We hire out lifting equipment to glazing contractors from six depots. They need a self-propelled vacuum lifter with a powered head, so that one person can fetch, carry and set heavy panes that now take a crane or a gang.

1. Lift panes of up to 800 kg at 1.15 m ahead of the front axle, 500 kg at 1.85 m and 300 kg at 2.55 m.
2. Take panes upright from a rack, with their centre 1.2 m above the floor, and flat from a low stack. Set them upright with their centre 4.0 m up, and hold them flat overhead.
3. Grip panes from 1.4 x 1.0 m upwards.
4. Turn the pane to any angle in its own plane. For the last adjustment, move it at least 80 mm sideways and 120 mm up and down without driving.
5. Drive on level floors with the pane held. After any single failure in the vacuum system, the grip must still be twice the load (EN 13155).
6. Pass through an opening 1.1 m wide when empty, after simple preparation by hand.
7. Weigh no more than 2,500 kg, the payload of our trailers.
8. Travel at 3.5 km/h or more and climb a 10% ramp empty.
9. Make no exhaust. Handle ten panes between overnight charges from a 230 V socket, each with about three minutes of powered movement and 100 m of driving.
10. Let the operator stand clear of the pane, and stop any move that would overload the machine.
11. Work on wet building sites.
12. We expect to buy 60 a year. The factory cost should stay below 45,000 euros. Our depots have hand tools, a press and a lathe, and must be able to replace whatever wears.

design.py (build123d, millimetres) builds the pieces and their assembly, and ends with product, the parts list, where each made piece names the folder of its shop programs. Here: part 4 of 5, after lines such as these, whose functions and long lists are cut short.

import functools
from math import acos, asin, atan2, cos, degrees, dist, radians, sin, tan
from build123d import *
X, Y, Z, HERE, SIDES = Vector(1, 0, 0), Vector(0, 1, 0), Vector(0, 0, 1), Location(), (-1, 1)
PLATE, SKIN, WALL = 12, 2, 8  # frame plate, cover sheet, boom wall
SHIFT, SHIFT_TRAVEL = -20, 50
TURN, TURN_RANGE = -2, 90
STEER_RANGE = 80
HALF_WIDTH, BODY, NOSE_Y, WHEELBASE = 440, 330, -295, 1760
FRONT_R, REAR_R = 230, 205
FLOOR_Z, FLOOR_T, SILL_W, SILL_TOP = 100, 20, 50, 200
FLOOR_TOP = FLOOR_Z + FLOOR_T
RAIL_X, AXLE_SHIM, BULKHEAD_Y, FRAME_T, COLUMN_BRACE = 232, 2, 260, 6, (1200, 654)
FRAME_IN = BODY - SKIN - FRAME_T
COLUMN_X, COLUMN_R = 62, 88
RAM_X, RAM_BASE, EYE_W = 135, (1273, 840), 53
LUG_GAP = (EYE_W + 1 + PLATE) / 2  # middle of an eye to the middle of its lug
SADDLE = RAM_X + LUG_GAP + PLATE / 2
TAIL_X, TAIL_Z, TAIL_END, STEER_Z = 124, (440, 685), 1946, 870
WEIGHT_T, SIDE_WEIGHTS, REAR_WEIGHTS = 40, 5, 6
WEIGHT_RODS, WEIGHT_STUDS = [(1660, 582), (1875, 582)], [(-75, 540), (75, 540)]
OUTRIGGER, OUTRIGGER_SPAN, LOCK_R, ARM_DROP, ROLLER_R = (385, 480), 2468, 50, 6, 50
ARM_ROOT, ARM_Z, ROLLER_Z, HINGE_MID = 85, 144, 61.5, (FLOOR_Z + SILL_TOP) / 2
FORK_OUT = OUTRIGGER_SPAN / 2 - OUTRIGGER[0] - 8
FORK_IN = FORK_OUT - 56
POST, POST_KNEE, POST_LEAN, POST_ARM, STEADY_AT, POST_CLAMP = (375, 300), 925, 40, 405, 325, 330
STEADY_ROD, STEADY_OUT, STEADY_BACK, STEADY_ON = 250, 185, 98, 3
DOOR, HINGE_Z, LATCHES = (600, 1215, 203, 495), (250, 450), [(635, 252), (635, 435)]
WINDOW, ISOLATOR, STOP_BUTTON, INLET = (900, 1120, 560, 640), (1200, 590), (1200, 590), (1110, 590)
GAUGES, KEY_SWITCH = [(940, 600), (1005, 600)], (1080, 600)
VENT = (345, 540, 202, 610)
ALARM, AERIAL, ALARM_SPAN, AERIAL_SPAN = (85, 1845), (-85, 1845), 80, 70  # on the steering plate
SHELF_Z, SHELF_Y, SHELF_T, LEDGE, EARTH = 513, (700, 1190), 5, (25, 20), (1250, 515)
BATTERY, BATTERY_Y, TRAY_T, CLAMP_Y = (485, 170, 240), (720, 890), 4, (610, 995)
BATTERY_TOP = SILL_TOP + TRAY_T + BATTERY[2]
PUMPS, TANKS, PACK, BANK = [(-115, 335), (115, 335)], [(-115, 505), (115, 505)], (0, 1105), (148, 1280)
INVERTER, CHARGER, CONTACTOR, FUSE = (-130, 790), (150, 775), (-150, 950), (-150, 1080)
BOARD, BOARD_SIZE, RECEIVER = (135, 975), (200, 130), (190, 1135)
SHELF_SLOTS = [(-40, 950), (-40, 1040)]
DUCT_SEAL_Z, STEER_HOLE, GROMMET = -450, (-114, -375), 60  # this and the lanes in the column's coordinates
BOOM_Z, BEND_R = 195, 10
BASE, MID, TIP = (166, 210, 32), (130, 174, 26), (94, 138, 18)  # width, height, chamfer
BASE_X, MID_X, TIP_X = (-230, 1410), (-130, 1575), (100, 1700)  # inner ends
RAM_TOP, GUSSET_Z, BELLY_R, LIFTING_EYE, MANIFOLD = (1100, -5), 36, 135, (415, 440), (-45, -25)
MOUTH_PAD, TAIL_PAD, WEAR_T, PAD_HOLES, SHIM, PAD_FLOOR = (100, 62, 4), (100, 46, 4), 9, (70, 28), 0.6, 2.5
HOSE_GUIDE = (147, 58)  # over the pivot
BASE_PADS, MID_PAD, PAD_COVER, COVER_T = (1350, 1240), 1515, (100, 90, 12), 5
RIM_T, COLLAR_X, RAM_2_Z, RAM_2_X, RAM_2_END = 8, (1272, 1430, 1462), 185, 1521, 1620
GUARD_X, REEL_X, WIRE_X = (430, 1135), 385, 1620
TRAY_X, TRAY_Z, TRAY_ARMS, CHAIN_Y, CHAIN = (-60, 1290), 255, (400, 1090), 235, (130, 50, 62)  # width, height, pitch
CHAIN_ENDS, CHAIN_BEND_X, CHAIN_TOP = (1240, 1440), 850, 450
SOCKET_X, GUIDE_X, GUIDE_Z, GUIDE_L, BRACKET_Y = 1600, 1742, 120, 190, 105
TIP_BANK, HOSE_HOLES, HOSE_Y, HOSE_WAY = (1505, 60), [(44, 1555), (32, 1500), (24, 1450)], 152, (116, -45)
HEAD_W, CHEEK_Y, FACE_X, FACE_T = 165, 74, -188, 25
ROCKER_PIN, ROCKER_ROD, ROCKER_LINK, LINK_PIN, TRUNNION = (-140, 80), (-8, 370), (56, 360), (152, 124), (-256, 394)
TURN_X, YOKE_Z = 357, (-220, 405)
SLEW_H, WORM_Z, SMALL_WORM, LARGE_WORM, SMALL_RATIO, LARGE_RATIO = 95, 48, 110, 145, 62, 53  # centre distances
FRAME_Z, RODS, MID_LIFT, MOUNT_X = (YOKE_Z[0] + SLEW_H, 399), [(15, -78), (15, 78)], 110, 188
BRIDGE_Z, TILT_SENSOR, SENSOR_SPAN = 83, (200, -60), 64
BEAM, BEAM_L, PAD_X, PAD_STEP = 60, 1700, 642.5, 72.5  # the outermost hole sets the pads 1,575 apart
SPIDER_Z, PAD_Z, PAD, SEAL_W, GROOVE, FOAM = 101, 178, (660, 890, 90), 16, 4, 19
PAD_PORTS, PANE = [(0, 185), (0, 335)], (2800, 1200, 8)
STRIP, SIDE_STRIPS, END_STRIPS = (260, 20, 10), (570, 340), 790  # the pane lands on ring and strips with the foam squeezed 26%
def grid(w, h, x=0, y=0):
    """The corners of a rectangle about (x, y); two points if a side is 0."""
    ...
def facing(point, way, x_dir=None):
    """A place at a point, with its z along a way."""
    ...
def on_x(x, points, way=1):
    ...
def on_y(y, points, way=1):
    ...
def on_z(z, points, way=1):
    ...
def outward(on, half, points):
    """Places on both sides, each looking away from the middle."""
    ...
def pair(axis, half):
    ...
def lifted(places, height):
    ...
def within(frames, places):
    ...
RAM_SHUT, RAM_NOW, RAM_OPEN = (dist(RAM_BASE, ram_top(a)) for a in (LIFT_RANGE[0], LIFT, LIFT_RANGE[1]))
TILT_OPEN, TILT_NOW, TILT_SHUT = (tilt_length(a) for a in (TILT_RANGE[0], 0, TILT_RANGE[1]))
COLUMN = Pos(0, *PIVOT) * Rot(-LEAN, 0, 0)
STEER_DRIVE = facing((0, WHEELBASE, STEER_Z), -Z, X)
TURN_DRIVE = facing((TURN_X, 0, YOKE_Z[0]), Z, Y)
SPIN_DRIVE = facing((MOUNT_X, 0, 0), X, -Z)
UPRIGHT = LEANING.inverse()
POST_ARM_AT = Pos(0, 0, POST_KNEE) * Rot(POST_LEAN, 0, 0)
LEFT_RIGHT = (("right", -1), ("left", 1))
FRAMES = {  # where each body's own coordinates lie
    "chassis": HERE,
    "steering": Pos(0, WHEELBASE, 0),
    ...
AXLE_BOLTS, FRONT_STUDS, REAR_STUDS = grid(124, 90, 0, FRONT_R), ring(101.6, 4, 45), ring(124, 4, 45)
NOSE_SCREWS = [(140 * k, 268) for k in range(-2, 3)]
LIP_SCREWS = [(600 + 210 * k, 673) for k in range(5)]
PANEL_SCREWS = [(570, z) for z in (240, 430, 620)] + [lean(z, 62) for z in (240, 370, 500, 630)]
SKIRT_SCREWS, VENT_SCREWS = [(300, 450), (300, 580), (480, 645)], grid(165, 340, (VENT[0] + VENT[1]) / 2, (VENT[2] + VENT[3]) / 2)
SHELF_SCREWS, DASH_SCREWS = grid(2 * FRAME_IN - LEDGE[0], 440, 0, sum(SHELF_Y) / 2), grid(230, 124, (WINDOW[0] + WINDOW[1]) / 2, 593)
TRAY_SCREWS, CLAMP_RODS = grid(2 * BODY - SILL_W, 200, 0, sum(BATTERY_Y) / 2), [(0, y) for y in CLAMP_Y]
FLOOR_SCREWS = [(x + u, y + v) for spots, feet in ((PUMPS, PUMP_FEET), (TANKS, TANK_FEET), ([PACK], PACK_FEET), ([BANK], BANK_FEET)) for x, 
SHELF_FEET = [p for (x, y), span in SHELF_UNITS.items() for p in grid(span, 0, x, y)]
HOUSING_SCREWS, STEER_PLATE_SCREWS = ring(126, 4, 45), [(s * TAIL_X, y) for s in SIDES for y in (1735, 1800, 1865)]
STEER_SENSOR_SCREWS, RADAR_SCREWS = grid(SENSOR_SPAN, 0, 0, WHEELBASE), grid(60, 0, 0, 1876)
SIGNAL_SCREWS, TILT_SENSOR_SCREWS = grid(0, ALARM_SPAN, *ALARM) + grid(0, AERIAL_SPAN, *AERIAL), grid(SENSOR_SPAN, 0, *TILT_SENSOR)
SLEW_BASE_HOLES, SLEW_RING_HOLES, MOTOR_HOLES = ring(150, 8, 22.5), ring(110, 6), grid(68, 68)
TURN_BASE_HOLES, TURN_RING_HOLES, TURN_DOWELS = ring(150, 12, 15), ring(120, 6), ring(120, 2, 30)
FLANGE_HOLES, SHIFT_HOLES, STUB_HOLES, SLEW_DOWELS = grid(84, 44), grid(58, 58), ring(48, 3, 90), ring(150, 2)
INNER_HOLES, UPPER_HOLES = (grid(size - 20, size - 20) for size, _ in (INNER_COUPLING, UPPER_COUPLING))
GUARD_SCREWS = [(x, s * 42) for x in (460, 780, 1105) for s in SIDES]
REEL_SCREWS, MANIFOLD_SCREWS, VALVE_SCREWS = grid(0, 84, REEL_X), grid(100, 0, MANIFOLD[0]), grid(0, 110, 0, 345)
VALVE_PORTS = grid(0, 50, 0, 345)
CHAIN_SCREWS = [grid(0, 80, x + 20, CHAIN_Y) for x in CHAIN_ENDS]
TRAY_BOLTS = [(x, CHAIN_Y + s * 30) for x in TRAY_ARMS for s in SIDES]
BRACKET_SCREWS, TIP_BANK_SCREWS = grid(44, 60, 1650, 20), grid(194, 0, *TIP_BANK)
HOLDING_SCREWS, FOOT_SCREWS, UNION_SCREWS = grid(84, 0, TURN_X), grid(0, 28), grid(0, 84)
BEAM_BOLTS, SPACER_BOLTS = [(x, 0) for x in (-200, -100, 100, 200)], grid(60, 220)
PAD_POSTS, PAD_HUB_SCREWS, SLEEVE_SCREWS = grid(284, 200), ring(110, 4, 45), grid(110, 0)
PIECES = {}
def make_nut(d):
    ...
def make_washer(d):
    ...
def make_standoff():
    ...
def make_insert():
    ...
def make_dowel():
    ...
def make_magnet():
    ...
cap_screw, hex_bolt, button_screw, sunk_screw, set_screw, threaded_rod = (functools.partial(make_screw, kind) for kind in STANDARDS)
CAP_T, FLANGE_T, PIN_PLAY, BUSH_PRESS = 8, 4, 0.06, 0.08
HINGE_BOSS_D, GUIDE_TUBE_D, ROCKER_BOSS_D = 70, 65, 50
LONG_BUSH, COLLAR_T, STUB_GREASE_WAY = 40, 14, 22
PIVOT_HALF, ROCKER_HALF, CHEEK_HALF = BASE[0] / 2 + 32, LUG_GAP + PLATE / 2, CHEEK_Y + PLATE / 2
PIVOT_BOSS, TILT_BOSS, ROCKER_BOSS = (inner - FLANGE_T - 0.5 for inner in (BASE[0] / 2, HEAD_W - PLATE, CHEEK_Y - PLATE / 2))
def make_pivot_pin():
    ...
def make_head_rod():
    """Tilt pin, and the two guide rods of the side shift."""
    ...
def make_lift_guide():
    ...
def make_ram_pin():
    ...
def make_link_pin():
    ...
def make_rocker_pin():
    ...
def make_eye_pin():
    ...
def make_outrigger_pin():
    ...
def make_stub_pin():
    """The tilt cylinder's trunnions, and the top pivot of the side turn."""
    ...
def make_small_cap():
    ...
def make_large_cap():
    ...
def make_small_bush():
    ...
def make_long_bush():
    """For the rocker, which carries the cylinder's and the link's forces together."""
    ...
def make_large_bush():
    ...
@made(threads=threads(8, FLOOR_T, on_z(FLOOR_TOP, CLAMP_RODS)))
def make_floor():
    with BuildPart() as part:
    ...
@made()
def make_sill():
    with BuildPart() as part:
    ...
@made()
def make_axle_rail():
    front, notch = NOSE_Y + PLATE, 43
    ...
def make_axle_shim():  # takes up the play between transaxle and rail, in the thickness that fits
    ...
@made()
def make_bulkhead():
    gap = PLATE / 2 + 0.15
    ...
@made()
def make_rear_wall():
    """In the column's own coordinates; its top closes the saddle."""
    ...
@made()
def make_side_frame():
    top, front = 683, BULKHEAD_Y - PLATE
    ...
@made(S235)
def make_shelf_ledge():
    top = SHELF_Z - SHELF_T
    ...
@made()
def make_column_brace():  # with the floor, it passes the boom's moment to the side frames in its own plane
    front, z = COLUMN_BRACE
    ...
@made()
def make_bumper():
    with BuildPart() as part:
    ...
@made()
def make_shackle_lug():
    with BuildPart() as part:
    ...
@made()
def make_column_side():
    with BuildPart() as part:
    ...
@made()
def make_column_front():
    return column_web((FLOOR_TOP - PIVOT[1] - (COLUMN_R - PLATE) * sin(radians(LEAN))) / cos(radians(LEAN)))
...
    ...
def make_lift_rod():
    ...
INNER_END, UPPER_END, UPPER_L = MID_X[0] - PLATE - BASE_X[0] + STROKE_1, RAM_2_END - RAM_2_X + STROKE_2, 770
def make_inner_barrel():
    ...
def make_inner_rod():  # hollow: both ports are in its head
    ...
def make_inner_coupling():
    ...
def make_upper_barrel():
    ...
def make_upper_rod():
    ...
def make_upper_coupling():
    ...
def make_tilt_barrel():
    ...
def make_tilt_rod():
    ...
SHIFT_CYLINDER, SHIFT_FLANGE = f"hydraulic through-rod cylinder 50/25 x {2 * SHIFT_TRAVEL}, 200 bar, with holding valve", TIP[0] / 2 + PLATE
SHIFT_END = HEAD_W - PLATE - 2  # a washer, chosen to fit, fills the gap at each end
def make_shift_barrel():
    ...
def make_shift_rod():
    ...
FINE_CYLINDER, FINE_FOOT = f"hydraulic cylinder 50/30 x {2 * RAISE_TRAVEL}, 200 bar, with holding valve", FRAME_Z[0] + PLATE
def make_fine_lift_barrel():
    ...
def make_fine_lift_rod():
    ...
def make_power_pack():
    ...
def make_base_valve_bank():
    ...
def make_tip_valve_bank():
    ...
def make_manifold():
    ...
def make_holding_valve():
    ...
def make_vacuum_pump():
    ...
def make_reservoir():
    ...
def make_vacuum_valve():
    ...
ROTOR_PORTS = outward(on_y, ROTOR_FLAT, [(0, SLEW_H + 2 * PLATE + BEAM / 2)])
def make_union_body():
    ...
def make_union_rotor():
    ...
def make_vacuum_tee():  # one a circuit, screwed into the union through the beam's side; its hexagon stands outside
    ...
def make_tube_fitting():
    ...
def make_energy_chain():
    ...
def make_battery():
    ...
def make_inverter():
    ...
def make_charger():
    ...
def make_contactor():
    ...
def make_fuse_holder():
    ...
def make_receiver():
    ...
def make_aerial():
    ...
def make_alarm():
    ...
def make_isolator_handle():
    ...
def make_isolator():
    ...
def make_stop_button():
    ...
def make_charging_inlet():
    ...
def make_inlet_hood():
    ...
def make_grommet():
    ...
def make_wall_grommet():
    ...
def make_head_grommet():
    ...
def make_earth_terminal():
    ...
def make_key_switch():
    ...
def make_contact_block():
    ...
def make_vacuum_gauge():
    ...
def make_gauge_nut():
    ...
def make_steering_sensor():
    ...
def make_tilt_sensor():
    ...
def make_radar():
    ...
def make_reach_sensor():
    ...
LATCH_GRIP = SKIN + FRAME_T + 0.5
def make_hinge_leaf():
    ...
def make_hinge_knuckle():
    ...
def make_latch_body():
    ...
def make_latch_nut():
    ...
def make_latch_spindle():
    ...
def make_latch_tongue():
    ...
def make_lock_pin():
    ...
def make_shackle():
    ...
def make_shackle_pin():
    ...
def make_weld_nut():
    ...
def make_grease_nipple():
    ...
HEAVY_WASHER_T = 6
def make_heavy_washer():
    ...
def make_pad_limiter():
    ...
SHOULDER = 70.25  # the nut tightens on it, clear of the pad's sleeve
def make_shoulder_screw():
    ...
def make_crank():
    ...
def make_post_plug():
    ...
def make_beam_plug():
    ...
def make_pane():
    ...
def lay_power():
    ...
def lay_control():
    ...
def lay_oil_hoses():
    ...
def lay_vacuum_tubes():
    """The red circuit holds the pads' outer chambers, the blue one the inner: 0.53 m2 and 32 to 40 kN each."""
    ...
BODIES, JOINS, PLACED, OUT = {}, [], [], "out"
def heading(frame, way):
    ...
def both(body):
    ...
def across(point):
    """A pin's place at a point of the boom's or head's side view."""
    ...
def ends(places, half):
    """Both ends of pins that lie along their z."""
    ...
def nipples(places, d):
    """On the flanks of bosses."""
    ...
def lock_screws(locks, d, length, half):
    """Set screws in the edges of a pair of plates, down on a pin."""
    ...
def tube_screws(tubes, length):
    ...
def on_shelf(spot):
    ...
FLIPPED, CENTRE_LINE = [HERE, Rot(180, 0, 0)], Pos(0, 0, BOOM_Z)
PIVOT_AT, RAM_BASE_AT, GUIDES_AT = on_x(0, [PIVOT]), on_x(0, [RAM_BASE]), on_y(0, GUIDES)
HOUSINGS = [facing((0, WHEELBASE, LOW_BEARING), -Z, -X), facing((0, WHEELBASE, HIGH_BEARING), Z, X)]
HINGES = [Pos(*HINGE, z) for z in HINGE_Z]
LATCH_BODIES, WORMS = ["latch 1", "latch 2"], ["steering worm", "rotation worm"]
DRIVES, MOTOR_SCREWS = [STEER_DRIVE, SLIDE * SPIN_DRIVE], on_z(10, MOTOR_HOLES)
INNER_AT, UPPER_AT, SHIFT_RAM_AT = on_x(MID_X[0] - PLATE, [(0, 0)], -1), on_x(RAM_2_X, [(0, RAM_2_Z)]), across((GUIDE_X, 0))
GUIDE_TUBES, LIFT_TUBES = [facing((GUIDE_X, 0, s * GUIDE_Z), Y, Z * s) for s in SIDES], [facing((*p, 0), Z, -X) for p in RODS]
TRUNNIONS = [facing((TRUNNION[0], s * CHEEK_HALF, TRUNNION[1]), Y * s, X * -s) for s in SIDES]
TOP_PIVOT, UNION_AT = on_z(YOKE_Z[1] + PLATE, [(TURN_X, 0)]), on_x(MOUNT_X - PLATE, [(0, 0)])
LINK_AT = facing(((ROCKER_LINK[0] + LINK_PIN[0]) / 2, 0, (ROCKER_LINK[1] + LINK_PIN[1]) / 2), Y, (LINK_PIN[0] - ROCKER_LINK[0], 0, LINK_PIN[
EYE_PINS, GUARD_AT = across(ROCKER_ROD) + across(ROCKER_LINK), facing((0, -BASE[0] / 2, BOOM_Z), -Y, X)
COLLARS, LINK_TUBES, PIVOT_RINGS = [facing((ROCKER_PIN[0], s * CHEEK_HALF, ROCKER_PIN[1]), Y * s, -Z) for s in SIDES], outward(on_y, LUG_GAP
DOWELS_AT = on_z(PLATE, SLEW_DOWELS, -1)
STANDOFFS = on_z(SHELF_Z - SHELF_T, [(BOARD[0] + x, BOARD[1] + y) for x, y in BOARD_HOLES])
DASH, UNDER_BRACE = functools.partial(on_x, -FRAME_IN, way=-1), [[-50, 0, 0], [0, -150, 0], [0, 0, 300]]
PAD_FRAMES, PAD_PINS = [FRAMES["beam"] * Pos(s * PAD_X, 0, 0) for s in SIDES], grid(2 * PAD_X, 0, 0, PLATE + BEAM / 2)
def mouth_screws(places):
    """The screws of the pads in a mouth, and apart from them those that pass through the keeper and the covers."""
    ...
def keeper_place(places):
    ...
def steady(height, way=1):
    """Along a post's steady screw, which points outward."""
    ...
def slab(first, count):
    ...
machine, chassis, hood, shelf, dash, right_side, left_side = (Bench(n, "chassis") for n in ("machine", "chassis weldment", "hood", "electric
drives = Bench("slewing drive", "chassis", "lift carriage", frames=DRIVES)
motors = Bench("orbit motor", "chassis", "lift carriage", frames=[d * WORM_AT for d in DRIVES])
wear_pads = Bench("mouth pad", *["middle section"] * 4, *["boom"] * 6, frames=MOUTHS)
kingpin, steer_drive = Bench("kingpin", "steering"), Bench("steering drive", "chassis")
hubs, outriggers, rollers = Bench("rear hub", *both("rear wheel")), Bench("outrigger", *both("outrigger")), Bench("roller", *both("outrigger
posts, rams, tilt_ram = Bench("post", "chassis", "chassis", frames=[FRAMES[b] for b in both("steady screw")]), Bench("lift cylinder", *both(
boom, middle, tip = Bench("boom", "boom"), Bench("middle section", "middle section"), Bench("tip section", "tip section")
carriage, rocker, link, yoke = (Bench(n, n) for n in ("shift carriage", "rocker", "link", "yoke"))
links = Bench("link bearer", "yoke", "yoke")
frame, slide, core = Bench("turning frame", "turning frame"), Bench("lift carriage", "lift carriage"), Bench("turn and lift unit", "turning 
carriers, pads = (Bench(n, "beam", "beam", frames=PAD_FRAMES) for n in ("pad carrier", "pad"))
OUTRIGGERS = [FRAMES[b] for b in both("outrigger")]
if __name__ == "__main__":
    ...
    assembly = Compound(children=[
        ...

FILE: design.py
        *chassis(make_outrigger_rest(), [Pos(s * (BODY + 10), OUTRIGGER[1] + FORK_IN + PLATE - 26, 0) for s in SIDES], Z, weld="Sill"),  # Outrigger rest
        *chassis(make_roller_guard(), [facing((s * BODY, 1342, 0), Z, X * s) for s in SIDES], Z, weld="Sill"),  # Roller guard
        *chassis(make_large_bush(), ends(PIVOT_AT, PIVOT_BOSS), press="Pivot boss"),  # Large bush
        *chassis(make_grease_nipple(), nipples(PIVOT_AT, HINGE_BOSS_D)),  # Grease nipple
        *machine.take(chassis, Z, 10),  # Fitted as a group
        *machine(make_left_duct_seal(), [COLUMN], travel=200, glue="Column side, Saddle cheek"),  # Left duct seal
        *machine(make_right_duct_seal(), [COLUMN], travel=200, glue="Column side, Saddle cheek"),  # Right duct seal
        *machine(make_wall_grommet(), within([COLUMN], on_y(COLUMN_R + PLATE, [STEER_HOLE]))),  # Wall grommet
        # -- The two small slewing drives, and their motors
        *drives(make_slew_housing()),  # Slew housing
        *drives(make_slew_ring(), lambda k: [Rot(0, 0, 30 * k)], body=["steering", "beam"], along=True),  # Slew ring
        *drives(make_slew_worm(), [WORM_AT], body=WORMS, along=True),  # Slew worm
        *motors(make_orbit_motor()),  # Orbit motor
        *motors(make_orbit_rotor(), body=WORMS, along=True),  # Orbit rotor
        # -- Front axle
        *machine(make_transaxle(), [Pos(0, 0, FRONT_R)], -Z, 400),  # Transaxle
        *machine(make_half_shaft(), link="right front wheel", along=True),  # Half shaft
        *machine(make_half_shaft(), link="left front wheel", along=True),  # Half shaft
        *machine(make_axle_shim(), pair(X, AXLE_PAD_X + AXLE_SHIM / 2), Z),  # Axle shim
        *machine(hex_bolt(12, 30), outward(on_x, RAIL_X + PLATE / 2, AXLE_BOLTS)),  # Hex bolt M12x30
        *machine(make_front_tyre(), link=both("front wheel")),  # Front tyre
        *machine(make_front_rim(), link=both("front wheel"), along=True),  # Front rim
        *machine(hex_bolt(12, 20), on_z(FRONT_FACE + 5, FRONT_STUDS), link=both("front wheel")),  # Hex bolt M12x20
        # -- Steering and rear axle
        *machine(make_bearing_housing(), HOUSINGS),  # Bearing housing
        *machine(cap_screw(10, 40), within(HOUSINGS, on_z(SEAL_RISE, HOUSING_SCREWS))),  # Cap screw M10x40
        *machine(make_grease_nipple(), within(HOUSINGS, HOUSING_NIPPLE)),  # Grease nipple
        *kingpin(make_kingpin()),  # Kingpin
        *kingpin(make_rear_axle(), on_x(0, [(0, REAR_R)]), weld="Kingpin"),  # Rear axle
        *kingpin(make_kingpin_seal(), HOUSINGS[:1], Z, 380, link="chassis", press="Bearing housing"),  # Kingpin seal
        *kingpin(make_kingpin_cone(), [Pos(0, -WHEELBASE, 0) * HOUSINGS[0]], Z, 380, press="Kingpin"),  # Kingpin cone
        *kingpin(make_kingpin_cup(), HOUSINGS[:1], link="chassis", along=True, press="Bearing housing"),  # Kingpin cup
        *machine.take(kingpin, -Z, 400),  # Fitted as a group
        *machine(make_kingpin_cone(), HOUSINGS[1:], Z, 110, body="steering"),  # Kingpin cone
        *machine(make_kingpin_cup(), HOUSINGS[1:], along=True, press="Bearing housing"),  # Kingpin cup
        *machine(make_seal_sleeve(), HOUSINGS[1:], Z, 90, body="steering"),  # Seal sleeve
        *machine(make_kingpin_seal(), HOUSINGS[1:], Z, 90, press="Bearing housing"),  # Kingpin seal
        *machine(make_kingpin_nut(), [Pos(0, 0, HIGH_BEARING + SEAL_RISE)], Z, 90, link="steering"),  # Kingpin nut
        *machine(make_magnet(), [Pos(0, 0, KINGPIN_TOP)], link="steering", glue="Kingpin"),  # Magnet
        *steer_drive.take(drives, Z, 10, only=[0]),  # Fitted as a group
        *steer_drive(make_steering_plate(), way=Z),  # Steering plate
        *steer_drive(make_dowel(), within([STEER_DRIVE], DOWELS_AT), press="Steering plate"),  # Dowel
        *steer_drive(cap_screw(10, 30), within([STEER_DRIVE], on_z(-PLATE, SLEW_BASE_HOLES, -1))),  # Cap screw M10x30
        *steer_drive(make_steering_hub(), [STEER_DRIVE * Pos(0, 0, SLEW_H)], body="steering"),  # Steering hub
        *steer_drive(cap_screw(10, 30), within([STEER_DRIVE], on_z(SLEW_H + PLATE, SLEW_RING_HOLES)), body="steering"),  # Cap screw M10x30
        *steer_drive.take(motors, Z, 60, only=[0]),  # Fitted as a group
        *steer_drive(cap_screw(8, 25), within([STEER_DRIVE * WORM_AT], MOTOR_SCREWS), travel=150),  # Cap screw M8x25
        *machine.take(steer_drive, Z, 200),  # Fitted as a group
        *machine(cap_screw(8, 25), on_z(STEER_Z + PLATE, STEER_PLATE_SCREWS)),  # Cap screw M8x25
        *machine(make_steering_sensor(), [Pos(0, WHEELBASE, STEER_Z + PLATE)]),  # Steering sensor
        *machine(make_radar(), [Pos(0, RADAR_SCREWS[0][1], STEER_Z + PLATE)]),  # Radar
        *machine(make_alarm(), on_z(STEER_Z + PLATE, [ALARM])),  # Alarm
        *machine(make_aerial(), on_z(STEER_Z + PLATE, [AERIAL])),  # Aerial
        *machine(button_screw(5, 12), on_z(STEER_Z + PLATE + 4, STEER_SENSOR_SCREWS + RADAR_SCREWS + SIGNAL_SCREWS)),  # Button screw M5x12
        *hubs(make_rear_hub()),  # Rear hub
        *hubs(make_wheel_bearing_outer(), [Pos(0, 0, HUB_X[0])], -Z, press="Rear hub"),  # Wheel bearing outer
        *hubs(make_wheel_bearing_inner(), [Pos(0, 0, HUB_X[0])], body="steering", along=True),  # Wheel bearing inner
        *hubs(make_hub_spacer(), [Pos(0, 0, HUB_X[0] + 17)], travel=80, body="steering"),  # Hub spacer
        *hubs(make_wheel_bearing_outer(), [Pos(0, 0, HUB_X[1] - 17)], press="Rear hub"),  # Wheel bearing outer
        *hubs(make_wheel_bearing_inner(), [Pos(0, 0, HUB_X[1] - 17)], body="steering", along=True),  # Wheel bearing inner
        *machine.take(hubs, Z, 100),  # Fitted as a group
        *machine(make_large_cap(), ends(on_x(0, [(0, REAR_R)]), HUB_X[1]), link="steering"),  # Large cap
        *machine(sunk_screw(10, 25), ends(on_x(0, [(0, REAR_R)]), HUB_X[1] + CAP_T), link="steering"),  # Countersunk screw M10x25
        *machine(make_rear_tyre(), link=both("rear wheel")),  # Rear tyre
        *machine(make_rear_rim(), link=both("rear wheel"), along=True),  # Rear rim
        *machine(hex_bolt(12, 20), on_z(HUB_FACE + 5, REAR_STUDS), link=both("rear wheel")),  # Hex bolt M12x20
        # -- Equipment bay
        *machine(make_base_valve_bank(), [Pos(*BANK, FLOOR_TOP)], (0, -0.5, 1), 900),  # Base valve bank
        *machine(cap_screw(8, 20), on_z(FLOOR_TOP + 5, FLOOR_SCREWS[-2:]), path=[[0, 0, 30], [0, -200, 0], [0, 0, 600]]),  # Cap screw M8x20
        *machine(make_earth_terminal(), on_x(FRAME_IN, [EARTH], -1), path=UNDER_BRACE),  # Earth terminal
        *machine(make_washer(6), on_x(FRAME_IN - 1, [EARTH], -1), path=UNDER_BRACE),  # Washer M6
        *machine(button_screw(6, 8), on_x(FRAME_IN - 2.6, [EARTH], -1), path=UNDER_BRACE),  # Button screw M6x8
        *machine(make_power_pack(), [Pos(*PACK, FLOOR_TOP)], (0, -0.2, 1), 700),  # Power pack
        *machine(cap_screw(8, 20), on_z(FLOOR_TOP + 5, FLOOR_SCREWS[-6:-2]), path=[[0, 0, 380], [0, -100, 0], [0, 0, 300]]),  # Cap screw M8x20
        *machine(make_vacuum_pump(), on_z(FLOOR_TOP, PUMPS), travel=600),  # Vacuum pump
        *machine(make_reservoir(), on_z(FLOOR_TOP, TANKS), travel=600),  # Reservoir
        *machine(make_vacuum_valve(), on_z(FLOOR_TOP, TANKS), along=True),  # Vacuum valve
        *machine(cap_screw(8, 20), on_z(FLOOR_TOP + 5, FLOOR_SCREWS[:-6])),  # Cap screw M8x20
        *machine(make_battery_tray(), way=-X, travel=700),  # Battery tray
        *machine(make_battery_stop(), [Pos(0, sum(BATTERY_Y) / 2, 0) * Rot(0, 0, a) for a in (0, 180)], travel=60),  # Battery stop
        *machine(button_screw(8, 25), on_z(SILL_TOP + TRAY_T + 8, TRAY_SCREWS)),  # Button screw M8x25
        *machine(make_battery(), on_z(SILL_TOP + TRAY_T, [(0, y) for y in BATTERY_Y]), travel=500),  # Battery
        *machine(threaded_rod(8, 360), on_z(FLOOR_Z + 364, CLAMP_RODS)),  # Threaded rod M8x360
        *machine(make_battery_clamp(), travel=250),  # Battery clamp
        *machine(make_nut(8), on_z(BATTERY_TOP + 8, CLAMP_RODS), travel=30),  # Nut M8
        *shelf(make_shelf()),  # Shelf
        *shelf(make_standoff(), STANDOFFS, -Z, press="Shelf"),  # Standoff
        *shelf(make_grommet(), on_z(SHELF_Z, SHELF_SLOTS)),  # Grommet
        *shelf(make_control_board(), [Pos(*BOARD, SHELF_Z - SHELF_T + 12)]),  # Control board
        *shelf(cap_screw(4, 8), lifted(STANDOFFS, 13.6)),  # Cap screw M4x8
        *shelf(make_board_cover(), on_shelf(BOARD)),  # Board cover
        *shelf(button_screw(5, 8), on_z(SHELF_Z + SKIN, SHELF_FEET[-2:])),  # Button screw M5x8
        *shelf(make_inverter(), on_shelf(INVERTER)),  # Inverter
        *shelf(make_charger(), on_shelf(CHARGER)),  # Charger
        *shelf(make_contactor(), on_shelf(CONTACTOR)),  # Contactor
        *shelf(make_fuse_holder(), on_shelf(FUSE)),  # Fuse holder
        *shelf(make_receiver(), on_shelf(RECEIVER)),  # Receiver
        *shelf(button_screw(5, 10), on_z(SHELF_Z + 4, SHELF_FEET[:-2])),  # Button screw M5x10
        *machine.take(shelf, Z, 220),  # Fitted as a group
        *machine(button_screw(6, 16), on_z(SHELF_Z, SHELF_SCREWS)),  # Button screw M6x16
        *dash(make_instrument_panel()),  # Instrument panel
        *dash(make_vacuum_gauge(), DASH(GAUGES)),  # Vacuum gauge
        *dash(make_gauge_nut(), on_x(SKIN - FRAME_IN, GAUGES), travel=40),  # Gauge nut
        *dash(make_key_switch(), DASH([KEY_SWITCH])),  # Key switch
        *dash(make_contact_block(), DASH([KEY_SWITCH]), X),  # Contact block
        *machine.take(dash, X, 40),  # Fitted as a group
        *machine(make_washer(6), on_x(SKIN - FRAME_IN, DASH_SCREWS)),  # Washer M6
        *machine(button_screw(6, 8), on_x(SKIN - FRAME_IN + 1.6, DASH_SCREWS)),  # Button screw M6x8
        # -- Counterweights, shackles, outriggers
        *machine(threaded_rod(20, 720), on_x(360, WEIGHT_RODS)),  # Threaded rod M20x720
        *machine(make_side_weight(), [Pos(s * x, 0, 0) for s in SIDES for x in slab(TAIL_X + PLATE / 2, SIDE_WEIGHTS)], OUT, 240),  # Side weight
        *machine(make_washer(20), outward(on_x, BODY, WEIGHT_RODS), travel=40),  # Washer M20
        *machine(make_nut(20), outward(on_x, BODY + 3, WEIGHT_RODS), travel=40),  # Nut M20
        *machine(threaded_rod(20, 290), on_y(TAIL_END - FLOOR_T + 290, WEIGHT_STUDS), glue="Tail end"),  # Threaded rod M20x290
        *machine(make_rear_weight(), [Pos(0, y, 0) for y in slab(TAIL_END, REAR_WEIGHTS)], Y, 280),  # Rear weight
        *machine(make_washer(20), on_y(TAIL_END + REAR_WEIGHTS * WEIGHT_T, WEIGHT_STUDS), travel=40),  # Washer M20
        *machine(make_nut(20), on_y(TAIL_END + REAR_WEIGHTS * WEIGHT_T + 3, WEIGHT_STUDS), travel=40),  # Nut M20
        *machine(make_shackle(), way=-Y, travel=60, link=both("shackle")),  # Shackle
        *machine(make_shackle_pin(), way=X, link=both("shackle")),  # Shackle pin
        *outriggers(make_outrigger_root()),  # Outrigger root
        *outriggers(make_outrigger_arm(), [ARM_AT], X, 50, weld="Outrigger root"),  # Outrigger arm
        *outriggers(make_fork_plate(), [UPRIGHT], X, weld="Outrigger arm"),  # Fork plate
        *outriggers(make_fork_hood(), [UPRIGHT], weld="Fork plate"),  # Fork hood
        *rollers(make_roller(), within([UPRIGHT], on_x(FORK_IN + PLATE, [(0, ROLLER_Z)]))),  # Roller
        *rollers(make_roller_sleeve(), within([UPRIGHT], on_x(FORK_IN + PLATE, [(0, ROLLER_Z)]))),  # Roller sleeve
        *outriggers.take(rollers, heading(UPRIGHT, -Z), 120),  # Fitted as a group
        *outriggers(hex_bolt(12, 55), within([UPRIGHT], on_x(FORK_OUT, [(0, ROLLER_Z)]))),  # Hex bolt M12x55
        *machine.take(outriggers, X, 120),  # Fitted as a group
        *machine(make_outrigger_pin(), lifted(OUTRIGGERS, HINGE_MID)),  # Outrigger pin
        *machine(make_small_cap(), ends(lifted(OUTRIGGERS, HINGE_MID), SILL_TOP - HINGE_MID)),  # Small cap
        *machine(sunk_screw(10, 25), ends(lifted(OUTRIGGERS, HINGE_MID), SILL_TOP - HINGE_MID + CAP_T)),  # Countersunk screw M10x25
        *machine(make_lock_pin(), [Pos(LOCK_R, 0, SILL_TOP)], travel=120, link=both("lock pin")),  # Lock pin
        # -- Tip section
        *tip(make_tip_shell(), FLIPPED, weld="Tip shell"),  # Tip shell
        *tip(make_socket_plate(), FLIPPED, weld="Tip shell"),  # Socket plate
        *tip(make_socket_end(), way=X, weld="Tip shell"),  # Socket end
        *tip(make_socket_side(), pair(Y, TIP[0] / 2 + PLATE / 2), OUT, weld="Tip shell, Socket plate"),  # Socket side
        *tip(make_rod_lug(), weld="Socket side, Socket plate"),  # Rod lug
        *tip(make_guide_tube(), GUIDE_TUBES, weld="Socket side"),  # Guide tube
        *tip(make_bracket_block(), way=Y, weld="Socket side"),  # Bracket block
        *tip(make_wire_anchor(), on_y(-TIP[0] / 2 - PLATE, [(WIRE_X, 0)], -1), weld="Socket side"),  # Wire anchor
        *tip(make_large_bush(), ends(GUIDE_TUBES, GUIDE_L / 2), press="Guide tube"),  # Large bush
        *tip(make_grease_nipple(), nipples(GUIDE_TUBES, GUIDE_TUBE_D)),  # Grease nipple
        *tip(make_tail_shim(), TIP_TAIL),  # Tail shim
        *tip(make_tail_pad(), lifted(TIP_TAIL, SHIM)),  # Tail pad
        *tip(make_pad_limiter(), within(TIP_TAIL, lifted(PAD_TWO, SHIM))),  # Pad limiter
        *tip(button_screw(6, 12), within(TIP_TAIL, lifted(PAD_TWO, SHIM + PAD_FLOOR + 1))),  # Button screw M6x12
        *tip(make_shift_barrel(), SHIFT_RAM_AT, travel=260),  # Shift barrel
        *tip(make_shift_rod(), [Pos(0, SHIFT, 0) * SHIFT_RAM_AT[0]], body="shift carriage", along=True),  # Shift rod
        *tip(cap_screw(8, 30), within(SHIFT_RAM_AT, on_z(SHIFT_FLANGE + 20, SHIFT_HOLES))),  # Cap screw M8x30
        # -- Middle section
        *middle(make_middle_shell(), FLIPPED, weld="Middle shell"),  # Middle shell
        *middle(make_middle_tail_plate(), way=-X, weld="Middle shell"),  # Middle tail plate
        *middle(make_middle_rim(), way=X, weld="Middle shell"),  # Middle rim
        *middle(make_middle_collar_plate(), FLIPPED, weld="Middle shell, Middle rim"),  # Middle collar plate
        *middle(make_middle_cheek(), pair(Y, MID[0] / 2 + PLATE / 2), OUT, weld="Middle shell, Middle rim, Middle collar plate"),  # Middle cheek
        *middle(make_cylinder_mount(), weld="Middle cheek, Middle collar plate"),  # Cylinder mount
        *middle(make_tail_shim(), MID_TAIL),  # Tail shim
        *middle(make_tail_pad(), lifted(MID_TAIL, SHIM)),  # Tail pad
        *middle(make_pad_limiter(), within(MID_TAIL, lifted(PAD_TWO, SHIM))),  # Pad limiter
        *middle(button_screw(6, 12), within(MID_TAIL, lifted(PAD_TWO, SHIM + PAD_FLOOR + 1))),  # Button screw M6x12
        *middle(make_inner_barrel(), INNER_AT),  # Inner barrel
        *middle(make_inner_rod(), INNER_AT, body="boom", along=True),  # Inner rod
        *middle(make_inner_coupling(), INNER_AT, body="boom", along=True),  # Inner coupling
        *middle(cap_screw(10, 30), within(INNER_AT, on_z(20, FLANGE_HOLES))),  # Cap screw M10x30
        *middle.take(tip, X, 1050),  # Fitted as a group
        *wear_pads(make_mouth_pad()),  # Mouth pad
        *wear_pads(make_insert(), PAD_FOUR, press="Mouth pad"),  # Insert
        *wear_pads(make_mouth_shim()),  # Mouth shim
        *middle.take(wear_pads, X, 130, only=range(4)),  # Fitted as a group
        *middle(make_pad_keeper(), keeper_place(MID_MOUTH(-PLATE))),  # Pad keeper
        *middle(make_middle_pad_cover(), outward(on_y, MID[0] / 2 + PLATE, [(0, 0)])),  # Middle pad cover
        *middle(cap_screw(6, 25), mouth_screws(MID_MOUTH(-PLATE))[0]),  # Cap screw M6x25
        *middle(cap_screw(6, 30), mouth_screws(MID_MOUTH(-PLATE - COVER_T))[1]),  # Cap screw M6x30
        *middle(make_upper_barrel(), UPPER_AT, Z, 130),  # Upper barrel
        *middle(make_upper_rod(), UPPER_AT, body="tip section", along=True),  # Upper rod
        *middle(make_upper_coupling(), UPPER_AT, body="tip section", along=True),  # Upper coupling
        *middle(cap_screw(10, 30), within(UPPER_AT, on_z(20, FLANGE_HOLES))),  # Cap screw M10x30
        *middle(cap_screw(10, 30), within(UPPER_AT, on_z(UPPER_END + PLATE, UPPER_HOLES)), body="tip section"),  # Cap screw M10x30
        # -- Base section
        *boom(make_base_shell(), within([CENTRE_LINE], FLIPPED), weld="Base shell"),  # Base shell
        *boom(make_base_tail_plate(), [CENTRE_LINE], -X, weld="Base shell"),  # Base tail plate
        *boom(make_base_rim(), [CENTRE_LINE], X, weld="Base shell"),  # Base rim
        *boom(make_base_collar_plate(), within([CENTRE_LINE], FLIPPED), weld="Base shell, Base rim"),  # Base collar plate
        *boom(make_base_cheek(), pair(Y, BASE[0] / 2 + PLATE / 2), OUT, weld="Base shell, Base rim, Base collar plate"),  # Base cheek
        *boom(make_belly_plate(), [Pos(COLLAR_X[0], 0, BELLY[1])], -Z, weld="Base cheek"),  # Belly plate
        *boom(make_ram_gusset(), [Pos(x, 0, 0) * Rot(0, 0, a) for x, _ in grid(48, 0, RAM_TOP[0]) for a in (0, 180)], -Z, weld="Base cheek"),  # Ram gusset
        *boom(make_ram_tube(), on_y(-RAM_X + LUG_GAP - PLATE / 2, [RAM_TOP]), weld="Base cheek"),  # Ram tube
        *boom(make_ram_ear(), pair(Y, RAM_X + LUG_GAP), OUT, weld="Ram gusset"),  # Ram ear
        *boom(make_pivot_ear(), pair(Y, BASE[0] / 2 + PLATE / 2), OUT, weld="Base shell"),  # Pivot ear
        *boom(make_pivot_ring(), PIVOT_RINGS, weld="Pivot ear"),  # Pivot ring
        *boom(make_hose_guide(), way=Y, weld="Pivot ear"),  # Hose guide
        *boom(make_lifting_ear(), pair(Y, 29), Z, weld="Base shell"),  # Lifting ear
        *boom(make_lifting_bar(), on_y(-48, [LIFTING_EYE]), weld="Lifting ear"),  # Lifting bar
        *boom(make_tray_arm(), on_y(0, [(x, TRAY_Z - 20) for x in TRAY_ARMS]), weld="Base shell"),  # Tray arm
        *boom(make_wall_grommet(), [Pos(0, HOSE_GUIDE[0], HOSE_GUIDE[1] + PLATE)]),  # Wall grommet
        *boom.take(middle, X, 1700),  # Fitted as a group
        *boom(cap_screw(10, 30), within([CENTRE_LINE], on_x(BASE_X[0] - PLATE, INNER_HOLES, -1))),  # Cap screw M10x30
        *boom.take(wear_pads, X, 240, only=range(4, 10)),  # Fitted as a group
        *boom(make_pad_keeper(), within([CENTRE_LINE], keeper_place(BASE_MOUTH(-PLATE)))),  # Pad keeper
        *boom(make_base_pad_cover(), outward(on_y, BASE[0] / 2 + PLATE, [(0, BOOM_Z)])),  # Base pad cover
        *boom(cap_screw(6, 25), within([CENTRE_LINE], mouth_screws(BASE_MOUTH(-PLATE))[0])),  # Cap screw M6x25
        *boom(cap_screw(6, 30), within([CENTRE_LINE], mouth_screws(BASE_MOUTH(-PLATE - COVER_T))[1])),  # Cap screw M6x30
        *boom(make_reach_sensor(), [GUARD_AT * Pos(REEL_X, 0, 0)]),  # Reach sensor
        *boom(make_wire_guard(), [GUARD_AT]),  # Wire guard
        *boom(button_screw(5, 8), within([GUARD_AT], on_z(4, REEL_SCREWS) + on_z(1.5, GUARD_SCREWS))),  # Button screw M5x8
        *boom(make_manifold(), [Pos(0, 0, COLLAR_HIGH - PLATE)]),  # Manifold
        *boom(cap_screw(5, 45), on_z(COLLAR_HIGH - PLATE + 40, MANIFOLD_SCREWS)),  # Cap screw M5x45
        *boom(make_chain_tray()),  # Chain tray
        *boom(button_screw(5, 10), on_z(TRAY_Z + 4, TRAY_BOLTS)),  # Button screw M5x10
        *boom(make_chain_bracket(), way=Y, link="tip section"),  # Chain bracket
        *boom(cap_screw(8, 20), on_y(BRACKET_Y + 5, BRACKET_SCREWS), link="tip section"),  # Cap screw M8x20
        *boom(make_tip_valve_bank(), on_y(BRACKET_Y + 5, [TIP_BANK]), link="tip section"),  # Tip valve bank
        *boom(cap_screw(8, 20), on_y(BRACKET_Y + 10, TIP_BANK_SCREWS), link="tip section"),  # Cap screw M8x20
        *boom(make_nut(8), on_y(BRACKET_Y, TIP_BANK_SCREWS, -1), link="tip section"),  # Nut M8
        *boom(make_energy_chain(), [Pos(0, CHAIN_Y, 0)]),  # Energy chain
        *boom(button_screw(6, 16), on_z(TRAY_Z + 8, CHAIN_SCREWS[0])),  # Button screw M6x16
        *boom(make_nut(6), on_z(TRAY_Z, CHAIN_SCREWS[0], -1)),  # Nut M6
        *boom(button_screw(6, 16), on_z(CHAIN_TOP - BOOM_Z + 4, CHAIN_SCREWS[1]), link="tip section"),  # Button screw M6x16
        *boom(make_nut(6), on_z(CHAIN_TOP - BOOM_Z - 5, CHAIN_SCREWS[1], -1), link="tip section"),  # Nut M6
        # -- Boom and lift cylinders on the column
        *machine.take(boom, Z, 300),  # Fitted as a group
        *machine(make_pivot_pin(), across((0, 0)), link="boom"),  # Pivot pin
        *machine(set_screw(8, 25), within(PIVOT_RINGS, on_x((40 - PIN_PLAY) / 2 + 25, [(0, RING_LOCK_Z)])), link="boom"),  # Set screw M8x25
        *machine(make_large_cap(), ends(across((0, 0)), PIVOT_HALF), link="boom"),  # Large cap
        *machine(sunk_screw(10, 25), ends(across((0, 0)), PIVOT_HALF + CAP_T), link="boom"),  # Countersunk screw M10x25
        *rams(make_lift_barrel()),  # Lift barrel

        *rams(make_lift_rod(), link=both("lift rod"), along=True),  # Lift rod
        *rams(make_rod_eye(), [Pos(0, 0, RAM_NOW)], link=both("lift rod")),  # Rod eye
        *rams(make_lift_valve(), way=Y),  # Lift valve
        *rams(cap_screw(6, 45), on_y(80, VALVE_SCREWS)),  # Cap screw M6x45
        *rams(make_load_transducer(), on_y(80, VALVE_PORTS)),  # Load transducer
        *machine.take(rams, (0, -1, 0), 250),  # Fitted as a group
        *machine(make_ram_pin(), RAM_BASE_AT),  # Ram pin
        *machine(set_screw(8, 25), on_y(RAM_BASE[0] - (25 - PIN_PLAY) / 2 - 25, grid(2 * (RAM_X + LUG_GAP), 0, 0, RAM_BASE[1]), -1)),  # Set screw M8x25
        *machine(make_small_cap(), ends(RAM_BASE_AT, SADDLE)),  # Small cap
        *machine(sunk_screw(10, 25), ends(RAM_BASE_AT, SADDLE + CAP_T)),  # Countersunk screw M10x25
        *machine(make_ram_pin(), across(RAM_TOP), link="boom"),  # Ram pin
        *machine(set_screw(8, 20), lock_screws(RAM_LOCKS, 25, 20, RAM_X + LUG_GAP), link="boom"),  # Set screw M8x20
        *machine(make_small_cap(), ends(across(RAM_TOP), SADDLE), link="boom"),  # Small cap
        *machine(sunk_screw(10, 25), ends(across(RAM_TOP), SADDLE + CAP_T), link="boom"),  # Countersunk screw M10x25
        # -- Shift carriage and tilt linkage
        *carriage(make_carriage_face()),  # Carriage face
        *carriage(make_carriage_end(), pair(Y, HEAD_W - PLATE / 2), OUT, weld="Carriage face"),  # Carriage end
        *carriage(make_tilt_cheek(), pair(Y, CHEEK_Y), OUT, weld="Carriage face"),  # Tilt cheek
        *carriage(make_tilt_boss(), across((0, 0)), weld="Tilt cheek"),  # Tilt boss
        *carriage(make_pin_collar(), COLLARS, weld="Tilt cheek"),  # Pin collar
        *carriage(make_large_bush(), ends(across((0, 0)), TILT_BOSS), press="Tilt boss"),  # Large bush
        *carriage(make_grease_nipple(), nipples(across((0, 0)), HINGE_BOSS_D)),  # Grease nipple
        *carriage(make_head_grommet(), on_x(FACE_X, [HOSE_WAY])),  # Head grommet
        *rocker(make_rocker_boss(), across(ROCKER_PIN)),  # Rocker boss
        *rocker(make_rocker_plate(), pair(Y, LUG_GAP), OUT, 60, weld="Rocker boss"),  # Rocker plate
        *rocker(make_long_bush(), ends(across(ROCKER_PIN), ROCKER_BOSS), press="Rocker boss"),  # Long bush
        *rocker(make_grease_nipple(), nipples(across(ROCKER_PIN), ROCKER_BOSS_D)),  # Grease nipple
        *carriage.take(rocker, (1, 0, 1), 200),  # Fitted as a group
        *carriage(make_rocker_pin(), across(ROCKER_PIN)),  # Rocker pin
        *carriage(set_screw(8, 12), tube_screws(COLLARS, COLLAR_T)),  # Set screw M8x12
        *carriage(make_small_cap(), ends(across(ROCKER_PIN), CHEEK_HALF + COLLAR_T)),  # Small cap
        *carriage(sunk_screw(10, 25), ends(across(ROCKER_PIN), CHEEK_HALF + COLLAR_T + CAP_T)),  # Countersunk screw M10x25
        *tilt_ram(make_tilt_barrel()),  # Tilt barrel
        *tilt_ram(make_tilt_rod(), body="tilt rod", along=True),  # Tilt rod
        *tilt_ram(make_rod_eye(), [Pos(0, 0, TILT_NOW)], body="tilt rod"),  # Rod eye
        *carriage.take(tilt_ram, -Z, 380),  # Fitted as a group
        *carriage(make_stub_pin(), TRUNNIONS),  # Stub pin
        *carriage(cap_screw(8, 20), within(TRUNNIONS, on_z(8, STUB_HOLES))),  # Cap screw M8x20
        *carriage(make_grease_nipple(), lifted(TRUNNIONS, 8)),  # Grease nipple
        *link(make_tilt_link(), [LINK_AT]),  # Tilt link
        *link(make_small_bush(), ends(across(ROCKER_LINK) + across(LINK_PIN), LINK_HALF), press="Tilt link"),  # Small bush
        *link(make_grease_nipple(), within([LINK_AT], LINK_NIPPLES)),  # Grease nipple
        *carriage.take(link, X, 100),  # Fitted as a group
        *carriage(make_eye_pin(), EYE_PINS, body="rocker"),  # Eye pin
        *carriage(set_screw(8, 16), lock_screws(ROCKER_LOCKS, 25, 16, LUG_GAP), body="rocker"),  # Set screw M8x16
        *carriage(make_small_cap(), ends(EYE_PINS, ROCKER_HALF), body="rocker"),  # Small cap
        *carriage(sunk_screw(10, 25), ends(EYE_PINS, ROCKER_HALF + CAP_T), body="rocker"),  # Countersunk screw M10x25
        *machine.take(carriage, X, 700),  # Fitted as a group
        *machine(make_head_rod(), GUIDES_AT, -Y, link="shift carriage"),  # Head rod
        *machine(make_large_cap(), ends(GUIDES_AT, HEAD_W), link="shift carriage"),  # Large cap
        *machine(sunk_screw(10, 25), ends(GUIDES_AT, HEAD_W + CAP_T), link="shift carriage"),  # Countersunk screw M10x25
        *machine(make_washer(10), ends(across(SHIFT_AT), SHIFT_END), -X, link="shift carriage"),  # Washer M10
        *machine(cap_screw(10, 30), ends(across(SHIFT_AT), HEAD_W), link="shift carriage"),  # Cap screw M10x30
        # -- Turning frame and fine lift
        *frame(make_frame_bottom()),  # Frame bottom
        *frame(make_frame_side(), pair(Y, FRAME_W - PLATE / 2), OUT, weld="Frame bottom"),  # Frame side
        *frame(make_frame_top(), weld="Frame side"),  # Frame top
        *frame(make_small_bush(), [Pos(0, 0, FRAME_Z[1])], press="Frame top"),  # Small bush
        *frame(make_dowel(), on_z(FINE_FOOT, TURN_DOWELS, -1), press="Frame bottom"),  # Dowel
        *frame(make_fine_lift_barrel(), [Pos(0, 0, FINE_FOOT)], X, 130),  # Fine lift barrel
        *frame(make_fine_lift_rod(), link="lift carriage", along=True),  # Fine lift rod
        *frame(cap_screw(8, 25), on_z(FRAME_Z[0], FOOT_SCREWS, -1)),  # Cap screw M8x25
        *slide(make_lift_face()),  # Lift face
        *slide(make_guide_tube(), LIFT_TUBES, -X, weld="Lift face"),  # Guide tube
        *slide(make_lift_bridge(), weld="Lift face"),  # Lift bridge
        *slide(make_lift_web(), pair(Y, 49), OUT, weld="Lift face"),  # Lift web
        *slide(make_drive_mount(), way=X, weld="Lift web"),  # Drive mount
        *slide(make_large_bush(), ends(LIFT_TUBES, GUIDE_L / 2), press="Guide tube"),  # Large bush
        *slide(make_grease_nipple(), nipples(LIFT_TUBES, GUIDE_TUBE_D)),  # Grease nipple
        *slide(make_union_body(), UNION_AT, -X, 400),  # Union body
        *slide(make_union_rotor(), UNION_AT, body="beam", along=True),  # Union rotor
        *slide(cap_screw(6, 16), within(UNION_AT, on_z(-6, UNION_SCREWS, -1)), travel=50),  # Cap screw M6x16
        *slide.take(drives, Z, 200, only=[1]),  # Fitted as a group
        *slide(make_dowel(), within([SPIN_DRIVE], DOWELS_AT), press="Drive mount"),  # Dowel
        *slide(hex_bolt(10, 30), within([SPIN_DRIVE], on_z(-PLATE, SLEW_BASE_HOLES, -1))),  # Hex bolt M10x30
        *slide.take(motors, Z, 60, only=[1]),  # Fitted as a group
        *slide(cap_screw(8, 25), within([SPIN_DRIVE * WORM_AT], MOTOR_SCREWS), travel=150),  # Cap screw M8x25
        *core(make_turn_housing(), [TURN_DRIVE], link="yoke"),  # Turn housing
        *core(make_turn_ring(), [Pos(0, 0, YOKE_Z[0])], along=True),  # Turn ring
        *core(make_turn_worm(), [TURN_WORM_AT], link="turn worm", along=True),  # Turn worm
        *core(make_turn_encoder(), [TURN_DRIVE * TURN_WORM_AT], link="yoke", along=True),  # Turn encoder
        *core.take(frame, Z, 40),  # Fitted as a group
        *core(cap_screw(12, 30), on_z(FINE_FOOT, TURN_RING_HOLES)),  # Cap screw M12x30
        *core.take(slide, X, 160),  # Fitted as a group
        *core(make_lift_guide(), on_z(sum(FRAME_Z) / 2, RODS)),  # Lift guide
        *core(set_screw(8, 25), outward(on_y, RODS[1][1] + 20 - PIN_PLAY / 2 + 25, [(RODS[0][0], z) for z in (FRAME_Z[0] + PLATE / 2, FRAME_Z[1] - PLATE / 2)])),  # Set screw M8x25
        *core(cap_screw(12, 45), [Pos(0, 0, BRIDGE_Z + 25)], travel=200, link="lift carriage"),  # Cap screw M12x45
        # -- Yoke
        *yoke(make_yoke_bottom()),  # Yoke bottom
        *yoke(make_yoke_side(), pair(Y, HEAD_W - PLATE / 2), OUT, weld="Yoke bottom"),  # Yoke side
        *yoke(make_yoke_top(), weld="Yoke side"),  # Yoke top
        *yoke(make_yoke_brace(), [BRACE_AT], -X, 120, weld="Yoke side"),  # Yoke brace
        *links(make_link_tube(), lambda k: [LINK_TUBES[k]], weld="Yoke side"),  # Link tube
        *links(make_link_lug(), lambda k: [pair(Y, LUG_GAP)[k]], lambda k: Y * -SIDES[k], weld="Link tube, Yoke brace"),  # Link lug
        *yoke.take(links, Z, 110),  # Fitted as a group
        *yoke.take(core, (cos(radians(TURN)), -sin(radians(TURN)), 0), 400),  # Fitted as a group
        *yoke(make_dowel(), within([TURN_DRIVE], DOWELS_AT), press="Yoke bottom"),  # Dowel
        *yoke(hex_bolt(12, 30), within([TURN_DRIVE], on_z(-PLATE, TURN_BASE_HOLES, -1))),  # Hex bolt M12x30
        *yoke(make_stub_pin(), TOP_PIVOT),  # Stub pin
        *yoke(cap_screw(8, 20), within(TOP_PIVOT, on_z(8, STUB_HOLES))),  # Cap screw M8x20
        *yoke(make_grease_nipple(), lifted(TOP_PIVOT, 8)),  # Grease nipple
        *yoke(make_turn_motor(), [TURN_DRIVE * TURN_WORM_AT], travel=80),  # Turn motor
        *yoke(make_turn_rotor(), [TURN_WORM_AT], link="turn worm", along=True),  # Turn rotor
        *yoke(cap_screw(8, 25), within([TURN_DRIVE * TURN_WORM_AT], MOTOR_SCREWS), travel=150),  # Cap screw M8x25
        *yoke(make_holding_valve(), on_z(YOKE_Z[0] - PLATE, [(TURN_X, 0)], -1)),  # Holding valve
        *yoke(cap_screw(8, 55), on_z(YOKE_Z[0] - PLATE - 45, HOLDING_SCREWS, -1)),  # Cap screw M8x55
        *yoke(make_tilt_sensor(), on_y(HEAD_W, [TILT_SENSOR])),  # Tilt sensor
        *yoke(button_screw(5, 12), on_y(HEAD_W + 4, TILT_SENSOR_SCREWS)),  # Button screw M5x12
        *machine.take(yoke, X, 300),  # Fitted as a group
        *machine(make_head_rod(), across((0, 0)), link="yoke"),  # Head rod
        *machine(set_screw(8, 25), lock_screws(TILT_LOCKS, 40, 25, HEAD_W - PLATE / 2), link="yoke"),  # Set screw M8x25
        *machine(make_large_cap(), ends(across((0, 0)), HEAD_W), link="yoke"),  # Large cap
        *machine(make_link_pin(), across(LINK_PIN), link="yoke"),  # Link pin
        *machine(set_screw(8, 12), tube_screws(LINK_TUBES, LINK_TUBE_L), link="yoke"),  # Set screw M8x12
        *machine(make_small_cap(), ends(across(LINK_PIN), HEAD_W), link="yoke"),  # Small cap
        *machine(sunk_screw(10, 25), ends(across((0, 0)) + across(LINK_PIN), HEAD_W + CAP_T), link="yoke"),  # Countersunk screw M10x25
        # -- Beam and pads
        *machine(make_rear_hub_plate(), travel=90, link="beam"),  # Rear hub plate
        *machine(sunk_screw(10, 30), on_z(PLATE, SLEW_RING_HOLES), link="beam"),  # Countersunk screw M10x30
        *machine(make_crossbeam(), on_x(0, [(0, PLATE + BEAM / 2)]), Z, link="beam"),  # Crossbeam
        *machine(make_vacuum_tee(), within([Pos(0, 0, -SLEW_H - PLATE)], ROTOR_PORTS), link="beam"),  # Vacuum tee
        *machine(make_hub_pillar(), on_z(PLATE, SPACER_BOLTS), link="beam"),  # Hub pillar
        *machine(make_front_hub_plate(), [Pos(0, 0, PLATE + BEAM)], link="beam"),  # Front hub plate
        *machine(cap_screw(10, 80), on_z(PLATE + BEAM + 8, BEAM_BOLTS + SPACER_BOLTS), link="beam"),  # Cap screw M10x80
        *machine(cap_screw(8, 25), [Pos(0, 0, PLATE + BEAM + 8)], link="beam"),  # Cap screw M8x25
        *pads(make_pad_plate(), [Pos(0, 0, PAD_Z)]),  # Pad plate
        *pads(make_outer_seal(), [Pos(0, 0, PAD_Z + PLATE - GROOVE)], glue="Pad plate"),  # Outer seal
        *pads(make_inner_seal(), [Pos(0, 0, PAD_Z + PLATE - GROOVE)], glue="Pad plate"),  # Inner seal
        *pads(make_bearing_strip(), [*within(on_z(PAD_Z + PLATE, [(0, 0), *grid(*SIDE_STRIPS)]), [Rot(0, 0, 90)]), *on_z(PAD_Z + PLATE, grid(0, END_STRIPS))], glue="Pad plate"),  # Bearing strip
        *pads(make_bearing_ring(), [Pos(0, 0, PAD_Z + PLATE)], glue="Pad plate"),  # Bearing ring
        *pads(make_pad_hub(), [Pos(0, 0, PAD_Z)], -Z),  # Pad hub
        *pads(cap_screw(8, 25), on_z(PAD_Z - 15, PAD_HUB_SCREWS, -1), glue="Pad plate"),  # Cap screw M8x25
        *pads(make_tube_fitting(), on_z(PAD_Z, PAD_PORTS, -1), glue="Pad plate"),  # Tube fitting
        *pads(make_guide_post(), on_z(0, PAD_POSTS), -Z, glue="Pad plate"),  # Guide post
        *pads(make_pad_spring(), on_z(SPRING_Z, PAD_POSTS), -Z, 140),  # Pad spring
        *pads(make_washer(16), on_z(SPIDER_Z + 8, PAD_POSTS), -Z, 70),  # Washer M16
        *carriers(make_pad_sleeve(), on_x(0, [(0, SLEEVE_Z)])),  # Pad sleeve
        *carriers(make_weld_nut(), on_z(SLEEVE_Z - 35, SLEEVE_SCREWS, -1), weld="Pad sleeve"),  # Weld nut
        *carriers(make_spider_block(), weld="Pad sleeve"),  # Spider block
        *carriers(make_spider(), weld="Spider block"),  # Spider
        *carriers(make_pad_spigot(), [Pos(0, 0, SPIDER_Z + 8)], weld="Spider"),  # Pad spigot
        *carriers.take(pads, Z, 130),  # Fitted as a group
        *carriers(make_heavy_washer(), on_z(SPIDER_Z, PAD_POSTS, -1), travel=50),  # Heavy washer
        *carriers(make_nut(12), on_z(SPIDER_Z - HEAVY_WASHER_T, PAD_POSTS, -1), travel=50),  # Nut M12
        *machine.take(carriers, lambda k: X * SIDES[k], 320),  # Fitted as a group
        *machine(make_shoulder_screw(), on_y(35, PAD_PINS), link="beam"),  # Shoulder screw
        *machine(make_washer(10), on_y(35 - SHOULDER, PAD_PINS, -1), travel=30, link="beam"),  # Washer M10
        *machine(make_nut(10), on_y(33 - SHOULDER, PAD_PINS, -1), travel=30, link="beam"),  # Nut M10
        *machine(hex_bolt(10, 20), on_z(PLATE - 20, [(s * PAD_X + x, 0) for s in SIDES for x, _ in SLEEVE_SCREWS], -1), link="beam"),  # Hex bolt M10x20
        *machine(make_beam_plug(), outward(on_x, BEAM_L / 2, [(0, PLATE + BEAM / 2)]), link="beam", press="Crossbeam"),  # Beam plug
        # -- Covers
        *machine(make_top_cover(), way=(0, -1, 0.02), travel=300),  # Top cover
        *machine(button_screw(6, 10), outward(on_x, BODY, LIP_SCREWS)),  # Button screw M6x10
        *right_side(make_right_panel()),  # Right panel
        *right_side(make_battery_door(), [RIGHT_SKIN], body="door"),  # Battery door
        *right_side(make_hinge_leaf(), HINGES, -X, weld="Right panel"),  # Hinge leaf
        *right_side(make_hinge_knuckle(), HINGES, body="door", along=True, weld="Battery door"),  # Hinge knuckle
        *right_side(make_latch_body(), [FRAMES[b] for b in LATCH_BODIES], body="door"),  # Latch body
        *right_side(make_latch_spindle(), link=LATCH_BODIES, along=True),  # Latch spindle
        *right_side(make_latch_nut(), on_x(SKIN - BODY, LATCHES), body="door"),  # Latch nut
        *right_side(make_isolator_handle(), on_x(-BODY, [ISOLATOR], -1)),  # Isolator handle
        *right_side(make_isolator(), on_x(-BODY, [ISOLATOR], -1), X),  # Isolator
        *machine.take(right_side, -X, 80),  # Fitted as a group
        *machine(make_latch_tongue(), way=-Z, link=LATCH_BODIES),  # Latch tongue
        *machine(make_washer(6), on_z(-LATCH_GRIP - 3, [(0, 0)], -1), link=LATCH_BODIES),  # Washer M6
        *machine(button_screw(6, 10), on_z(-LATCH_GRIP - 4.6, [(0, 0)], -1), link=LATCH_BODIES),  # Button screw M6x10
        *left_side(make_left_panel(), [LEFT_SKIN]),  # Left panel
        *left_side(make_stop_button(), on_x(BODY, [STOP_BUTTON])),  # Stop button
        *left_side(make_contact_block(), on_x(BODY, [STOP_BUTTON]), -X),  # Contact block
        *left_side(make_charging_inlet(), on_x(BODY, [INLET])),  # Charging inlet
        *left_side(make_inlet_hood(), on_x(BODY, [INLET]), -X),  # Inlet hood
        *machine.take(left_side, X, 80),  # Fitted as a group
        *machine(make_vent_panel(), [skin * Pos(s * (VENT[0] + VENT[1]) / 2, 0, 0) for skin, s in zip((RIGHT_SKIN, LEFT_SKIN), SIDES)], travel=20),  # Vent panel
        *machine(button_screw(6, 10), outward(on_x, BODY, PANEL_SCREWS + VENT_SCREWS)),  # Button screw M6x10
        *hood(make_hood_crown()),  # Hood crown
        *hood(make_long_facet(), [facet_plane(0, s).location for s in SIDES], Z, weld="Hood crown"),  # Long facet
        *hood(make_short_facet(), [facet_plane(1, s).location for s in SIDES], (0, -1, 0.2), weld="Hood crown, Long facet"),  # Short facet
        *hood(make_hood_skirt(), pair(X, BODY - SKIN / 2), OUT, weld="Long facet, Short facet"),  # Hood skirt
        *hood(make_hood_nose(), way=-Y, weld="Hood crown, Short facet, Hood skirt"),  # Hood nose
        *machine.take(hood, Z, 500),  # Fitted as a group
        *machine(button_screw(6, 10), outward(on_x, BODY, SKIRT_SCREWS) + on_y(NOSE_Y - SKIN, NOSE_SCREWS, -1)),  # Button screw M6x10
        # -- Pane posts
        *posts(make_post()),  # Post
        *posts(make_post_arm(), [POST_ARM_AT], weld="Post"),  # Post arm
        *posts(make_steady_boss(), steady(40), weld="Post arm"),  # Steady boss
        *posts(make_post_plug(), [POST_ARM_AT * Pos(0, 0, POST_ARM)], press="Post arm"),  # Post plug
        *posts(threaded_rod(20, STEADY_ROD), steady(STEADY_OUT), body=both("steady screw")),  # Threaded rod M20x250
        *posts(make_steady_disc(), steady(STEADY_OUT + 4, -1), lambda k: X * SIDES[k], body=both("steady screw"), glue="Threaded rod M20x250"),  # Steady disc
        *posts(make_steady_facing(), steady(STEADY_OUT + 18), body=both("steady screw"), glue="Steady disc"),  # Steady facing
        *posts(make_crank(), steady(STEADY_OUT - STEADY_ROD + 22, -1), body=both("steady screw"), glue="Threaded rod M20x250"),  # Crank
        *machine.take(posts, Z, 220),  # Fitted as a group
        *machine(hex_bolt(10, 20), on_y(POST[1] + 44, grid(2 * POST[0], 0, 0, POST_CLAMP))),  # Hex bolt M10x20
        # -- The load
        *machine(make_pane(), [Pos(0, 0, PAD_Z + PLATE + STRIP[2])], link="beam"),  # Pane
    ])

    def joint(name, kind, on, moves, frame, at, axis, span=None, **more):
        return {"name": name, "type": kind, "on": on, "moves": moves, "at": list((frame * Pos(*at)).position), "axis": heading(frame, axis), **({"range": list(span)} if span else {}), **more}

    def loop(bodies, frame, at):
        return {"between": bodies, "at": list((frame * Pos(*at)).position), "axis": [1, 0, 0]}

    def drive(name, fixed, moving, rated, peak, speed):
        return {"joint": name, "by": [fixed, moving], "rated": rated, "peak": peak, "speed": speed, "brake": True}

    def side_view(point):
        return point[0], 0, point[1]

    def at_port(port, height):
        return list((PAD_FRAMES[0] * Pos(*port, PAD_Z + height)).position)

    for lay in (lay_power, lay_control, lay_oil_hoses, lay_vacuum_tubes):
        lay()
    ORIGIN, SLEWS = (0, 0, 0), ("steer", "rotation")
    product = {
        "name": "Glazing robot 800 kg",
        "yearly": 60,

        "pieces": PIECES,
        "bodies": BODIES,
        "joins": JOINS,
        "joints": [
            *(joint(f"{n} drive wheel", "hinge", "chassis", f"{n} front wheel", HERE, (s * FRONT_FACE, 0, FRONT_R), X) for n, s in LEFT_RIGHT),
            joint("steer", "hinge", "chassis", "steering", HERE, (0, WHEELBASE, TAIL_Z[0]), Z, (-STEER_RANGE, STEER_RANGE)),
            *(joint(f"{n} rear wheel", "hinge", "steering", f"{n} rear wheel", HERE, (s * HUB_FACE, WHEELBASE, REAR_R), X) for n, s in LEFT_RIGHT),
            *(joint(f"{n} lock", "slide", "chassis", f"{n} lock pin", FRAMES[f"{n} lock pin"], (LOCK_R, 0, SILL_TOP), Z, (0, 110), comes_out=True) for n, _ in LEFT_RIGHT),
            *(joint(f"{n} outrigger", "hinge", "chassis", f"{n} outrigger", FRAMES[f"{n} outrigger"], (0, 0, HINGE_MID), Z * s, (0, 90), after={f"{n} lock": 110}, holds_by=[f"Lock pin-{k}", f"Outrigger root-{k}"]) for k, (n, s) in enumerate(LEFT_RIGHT, 1)),
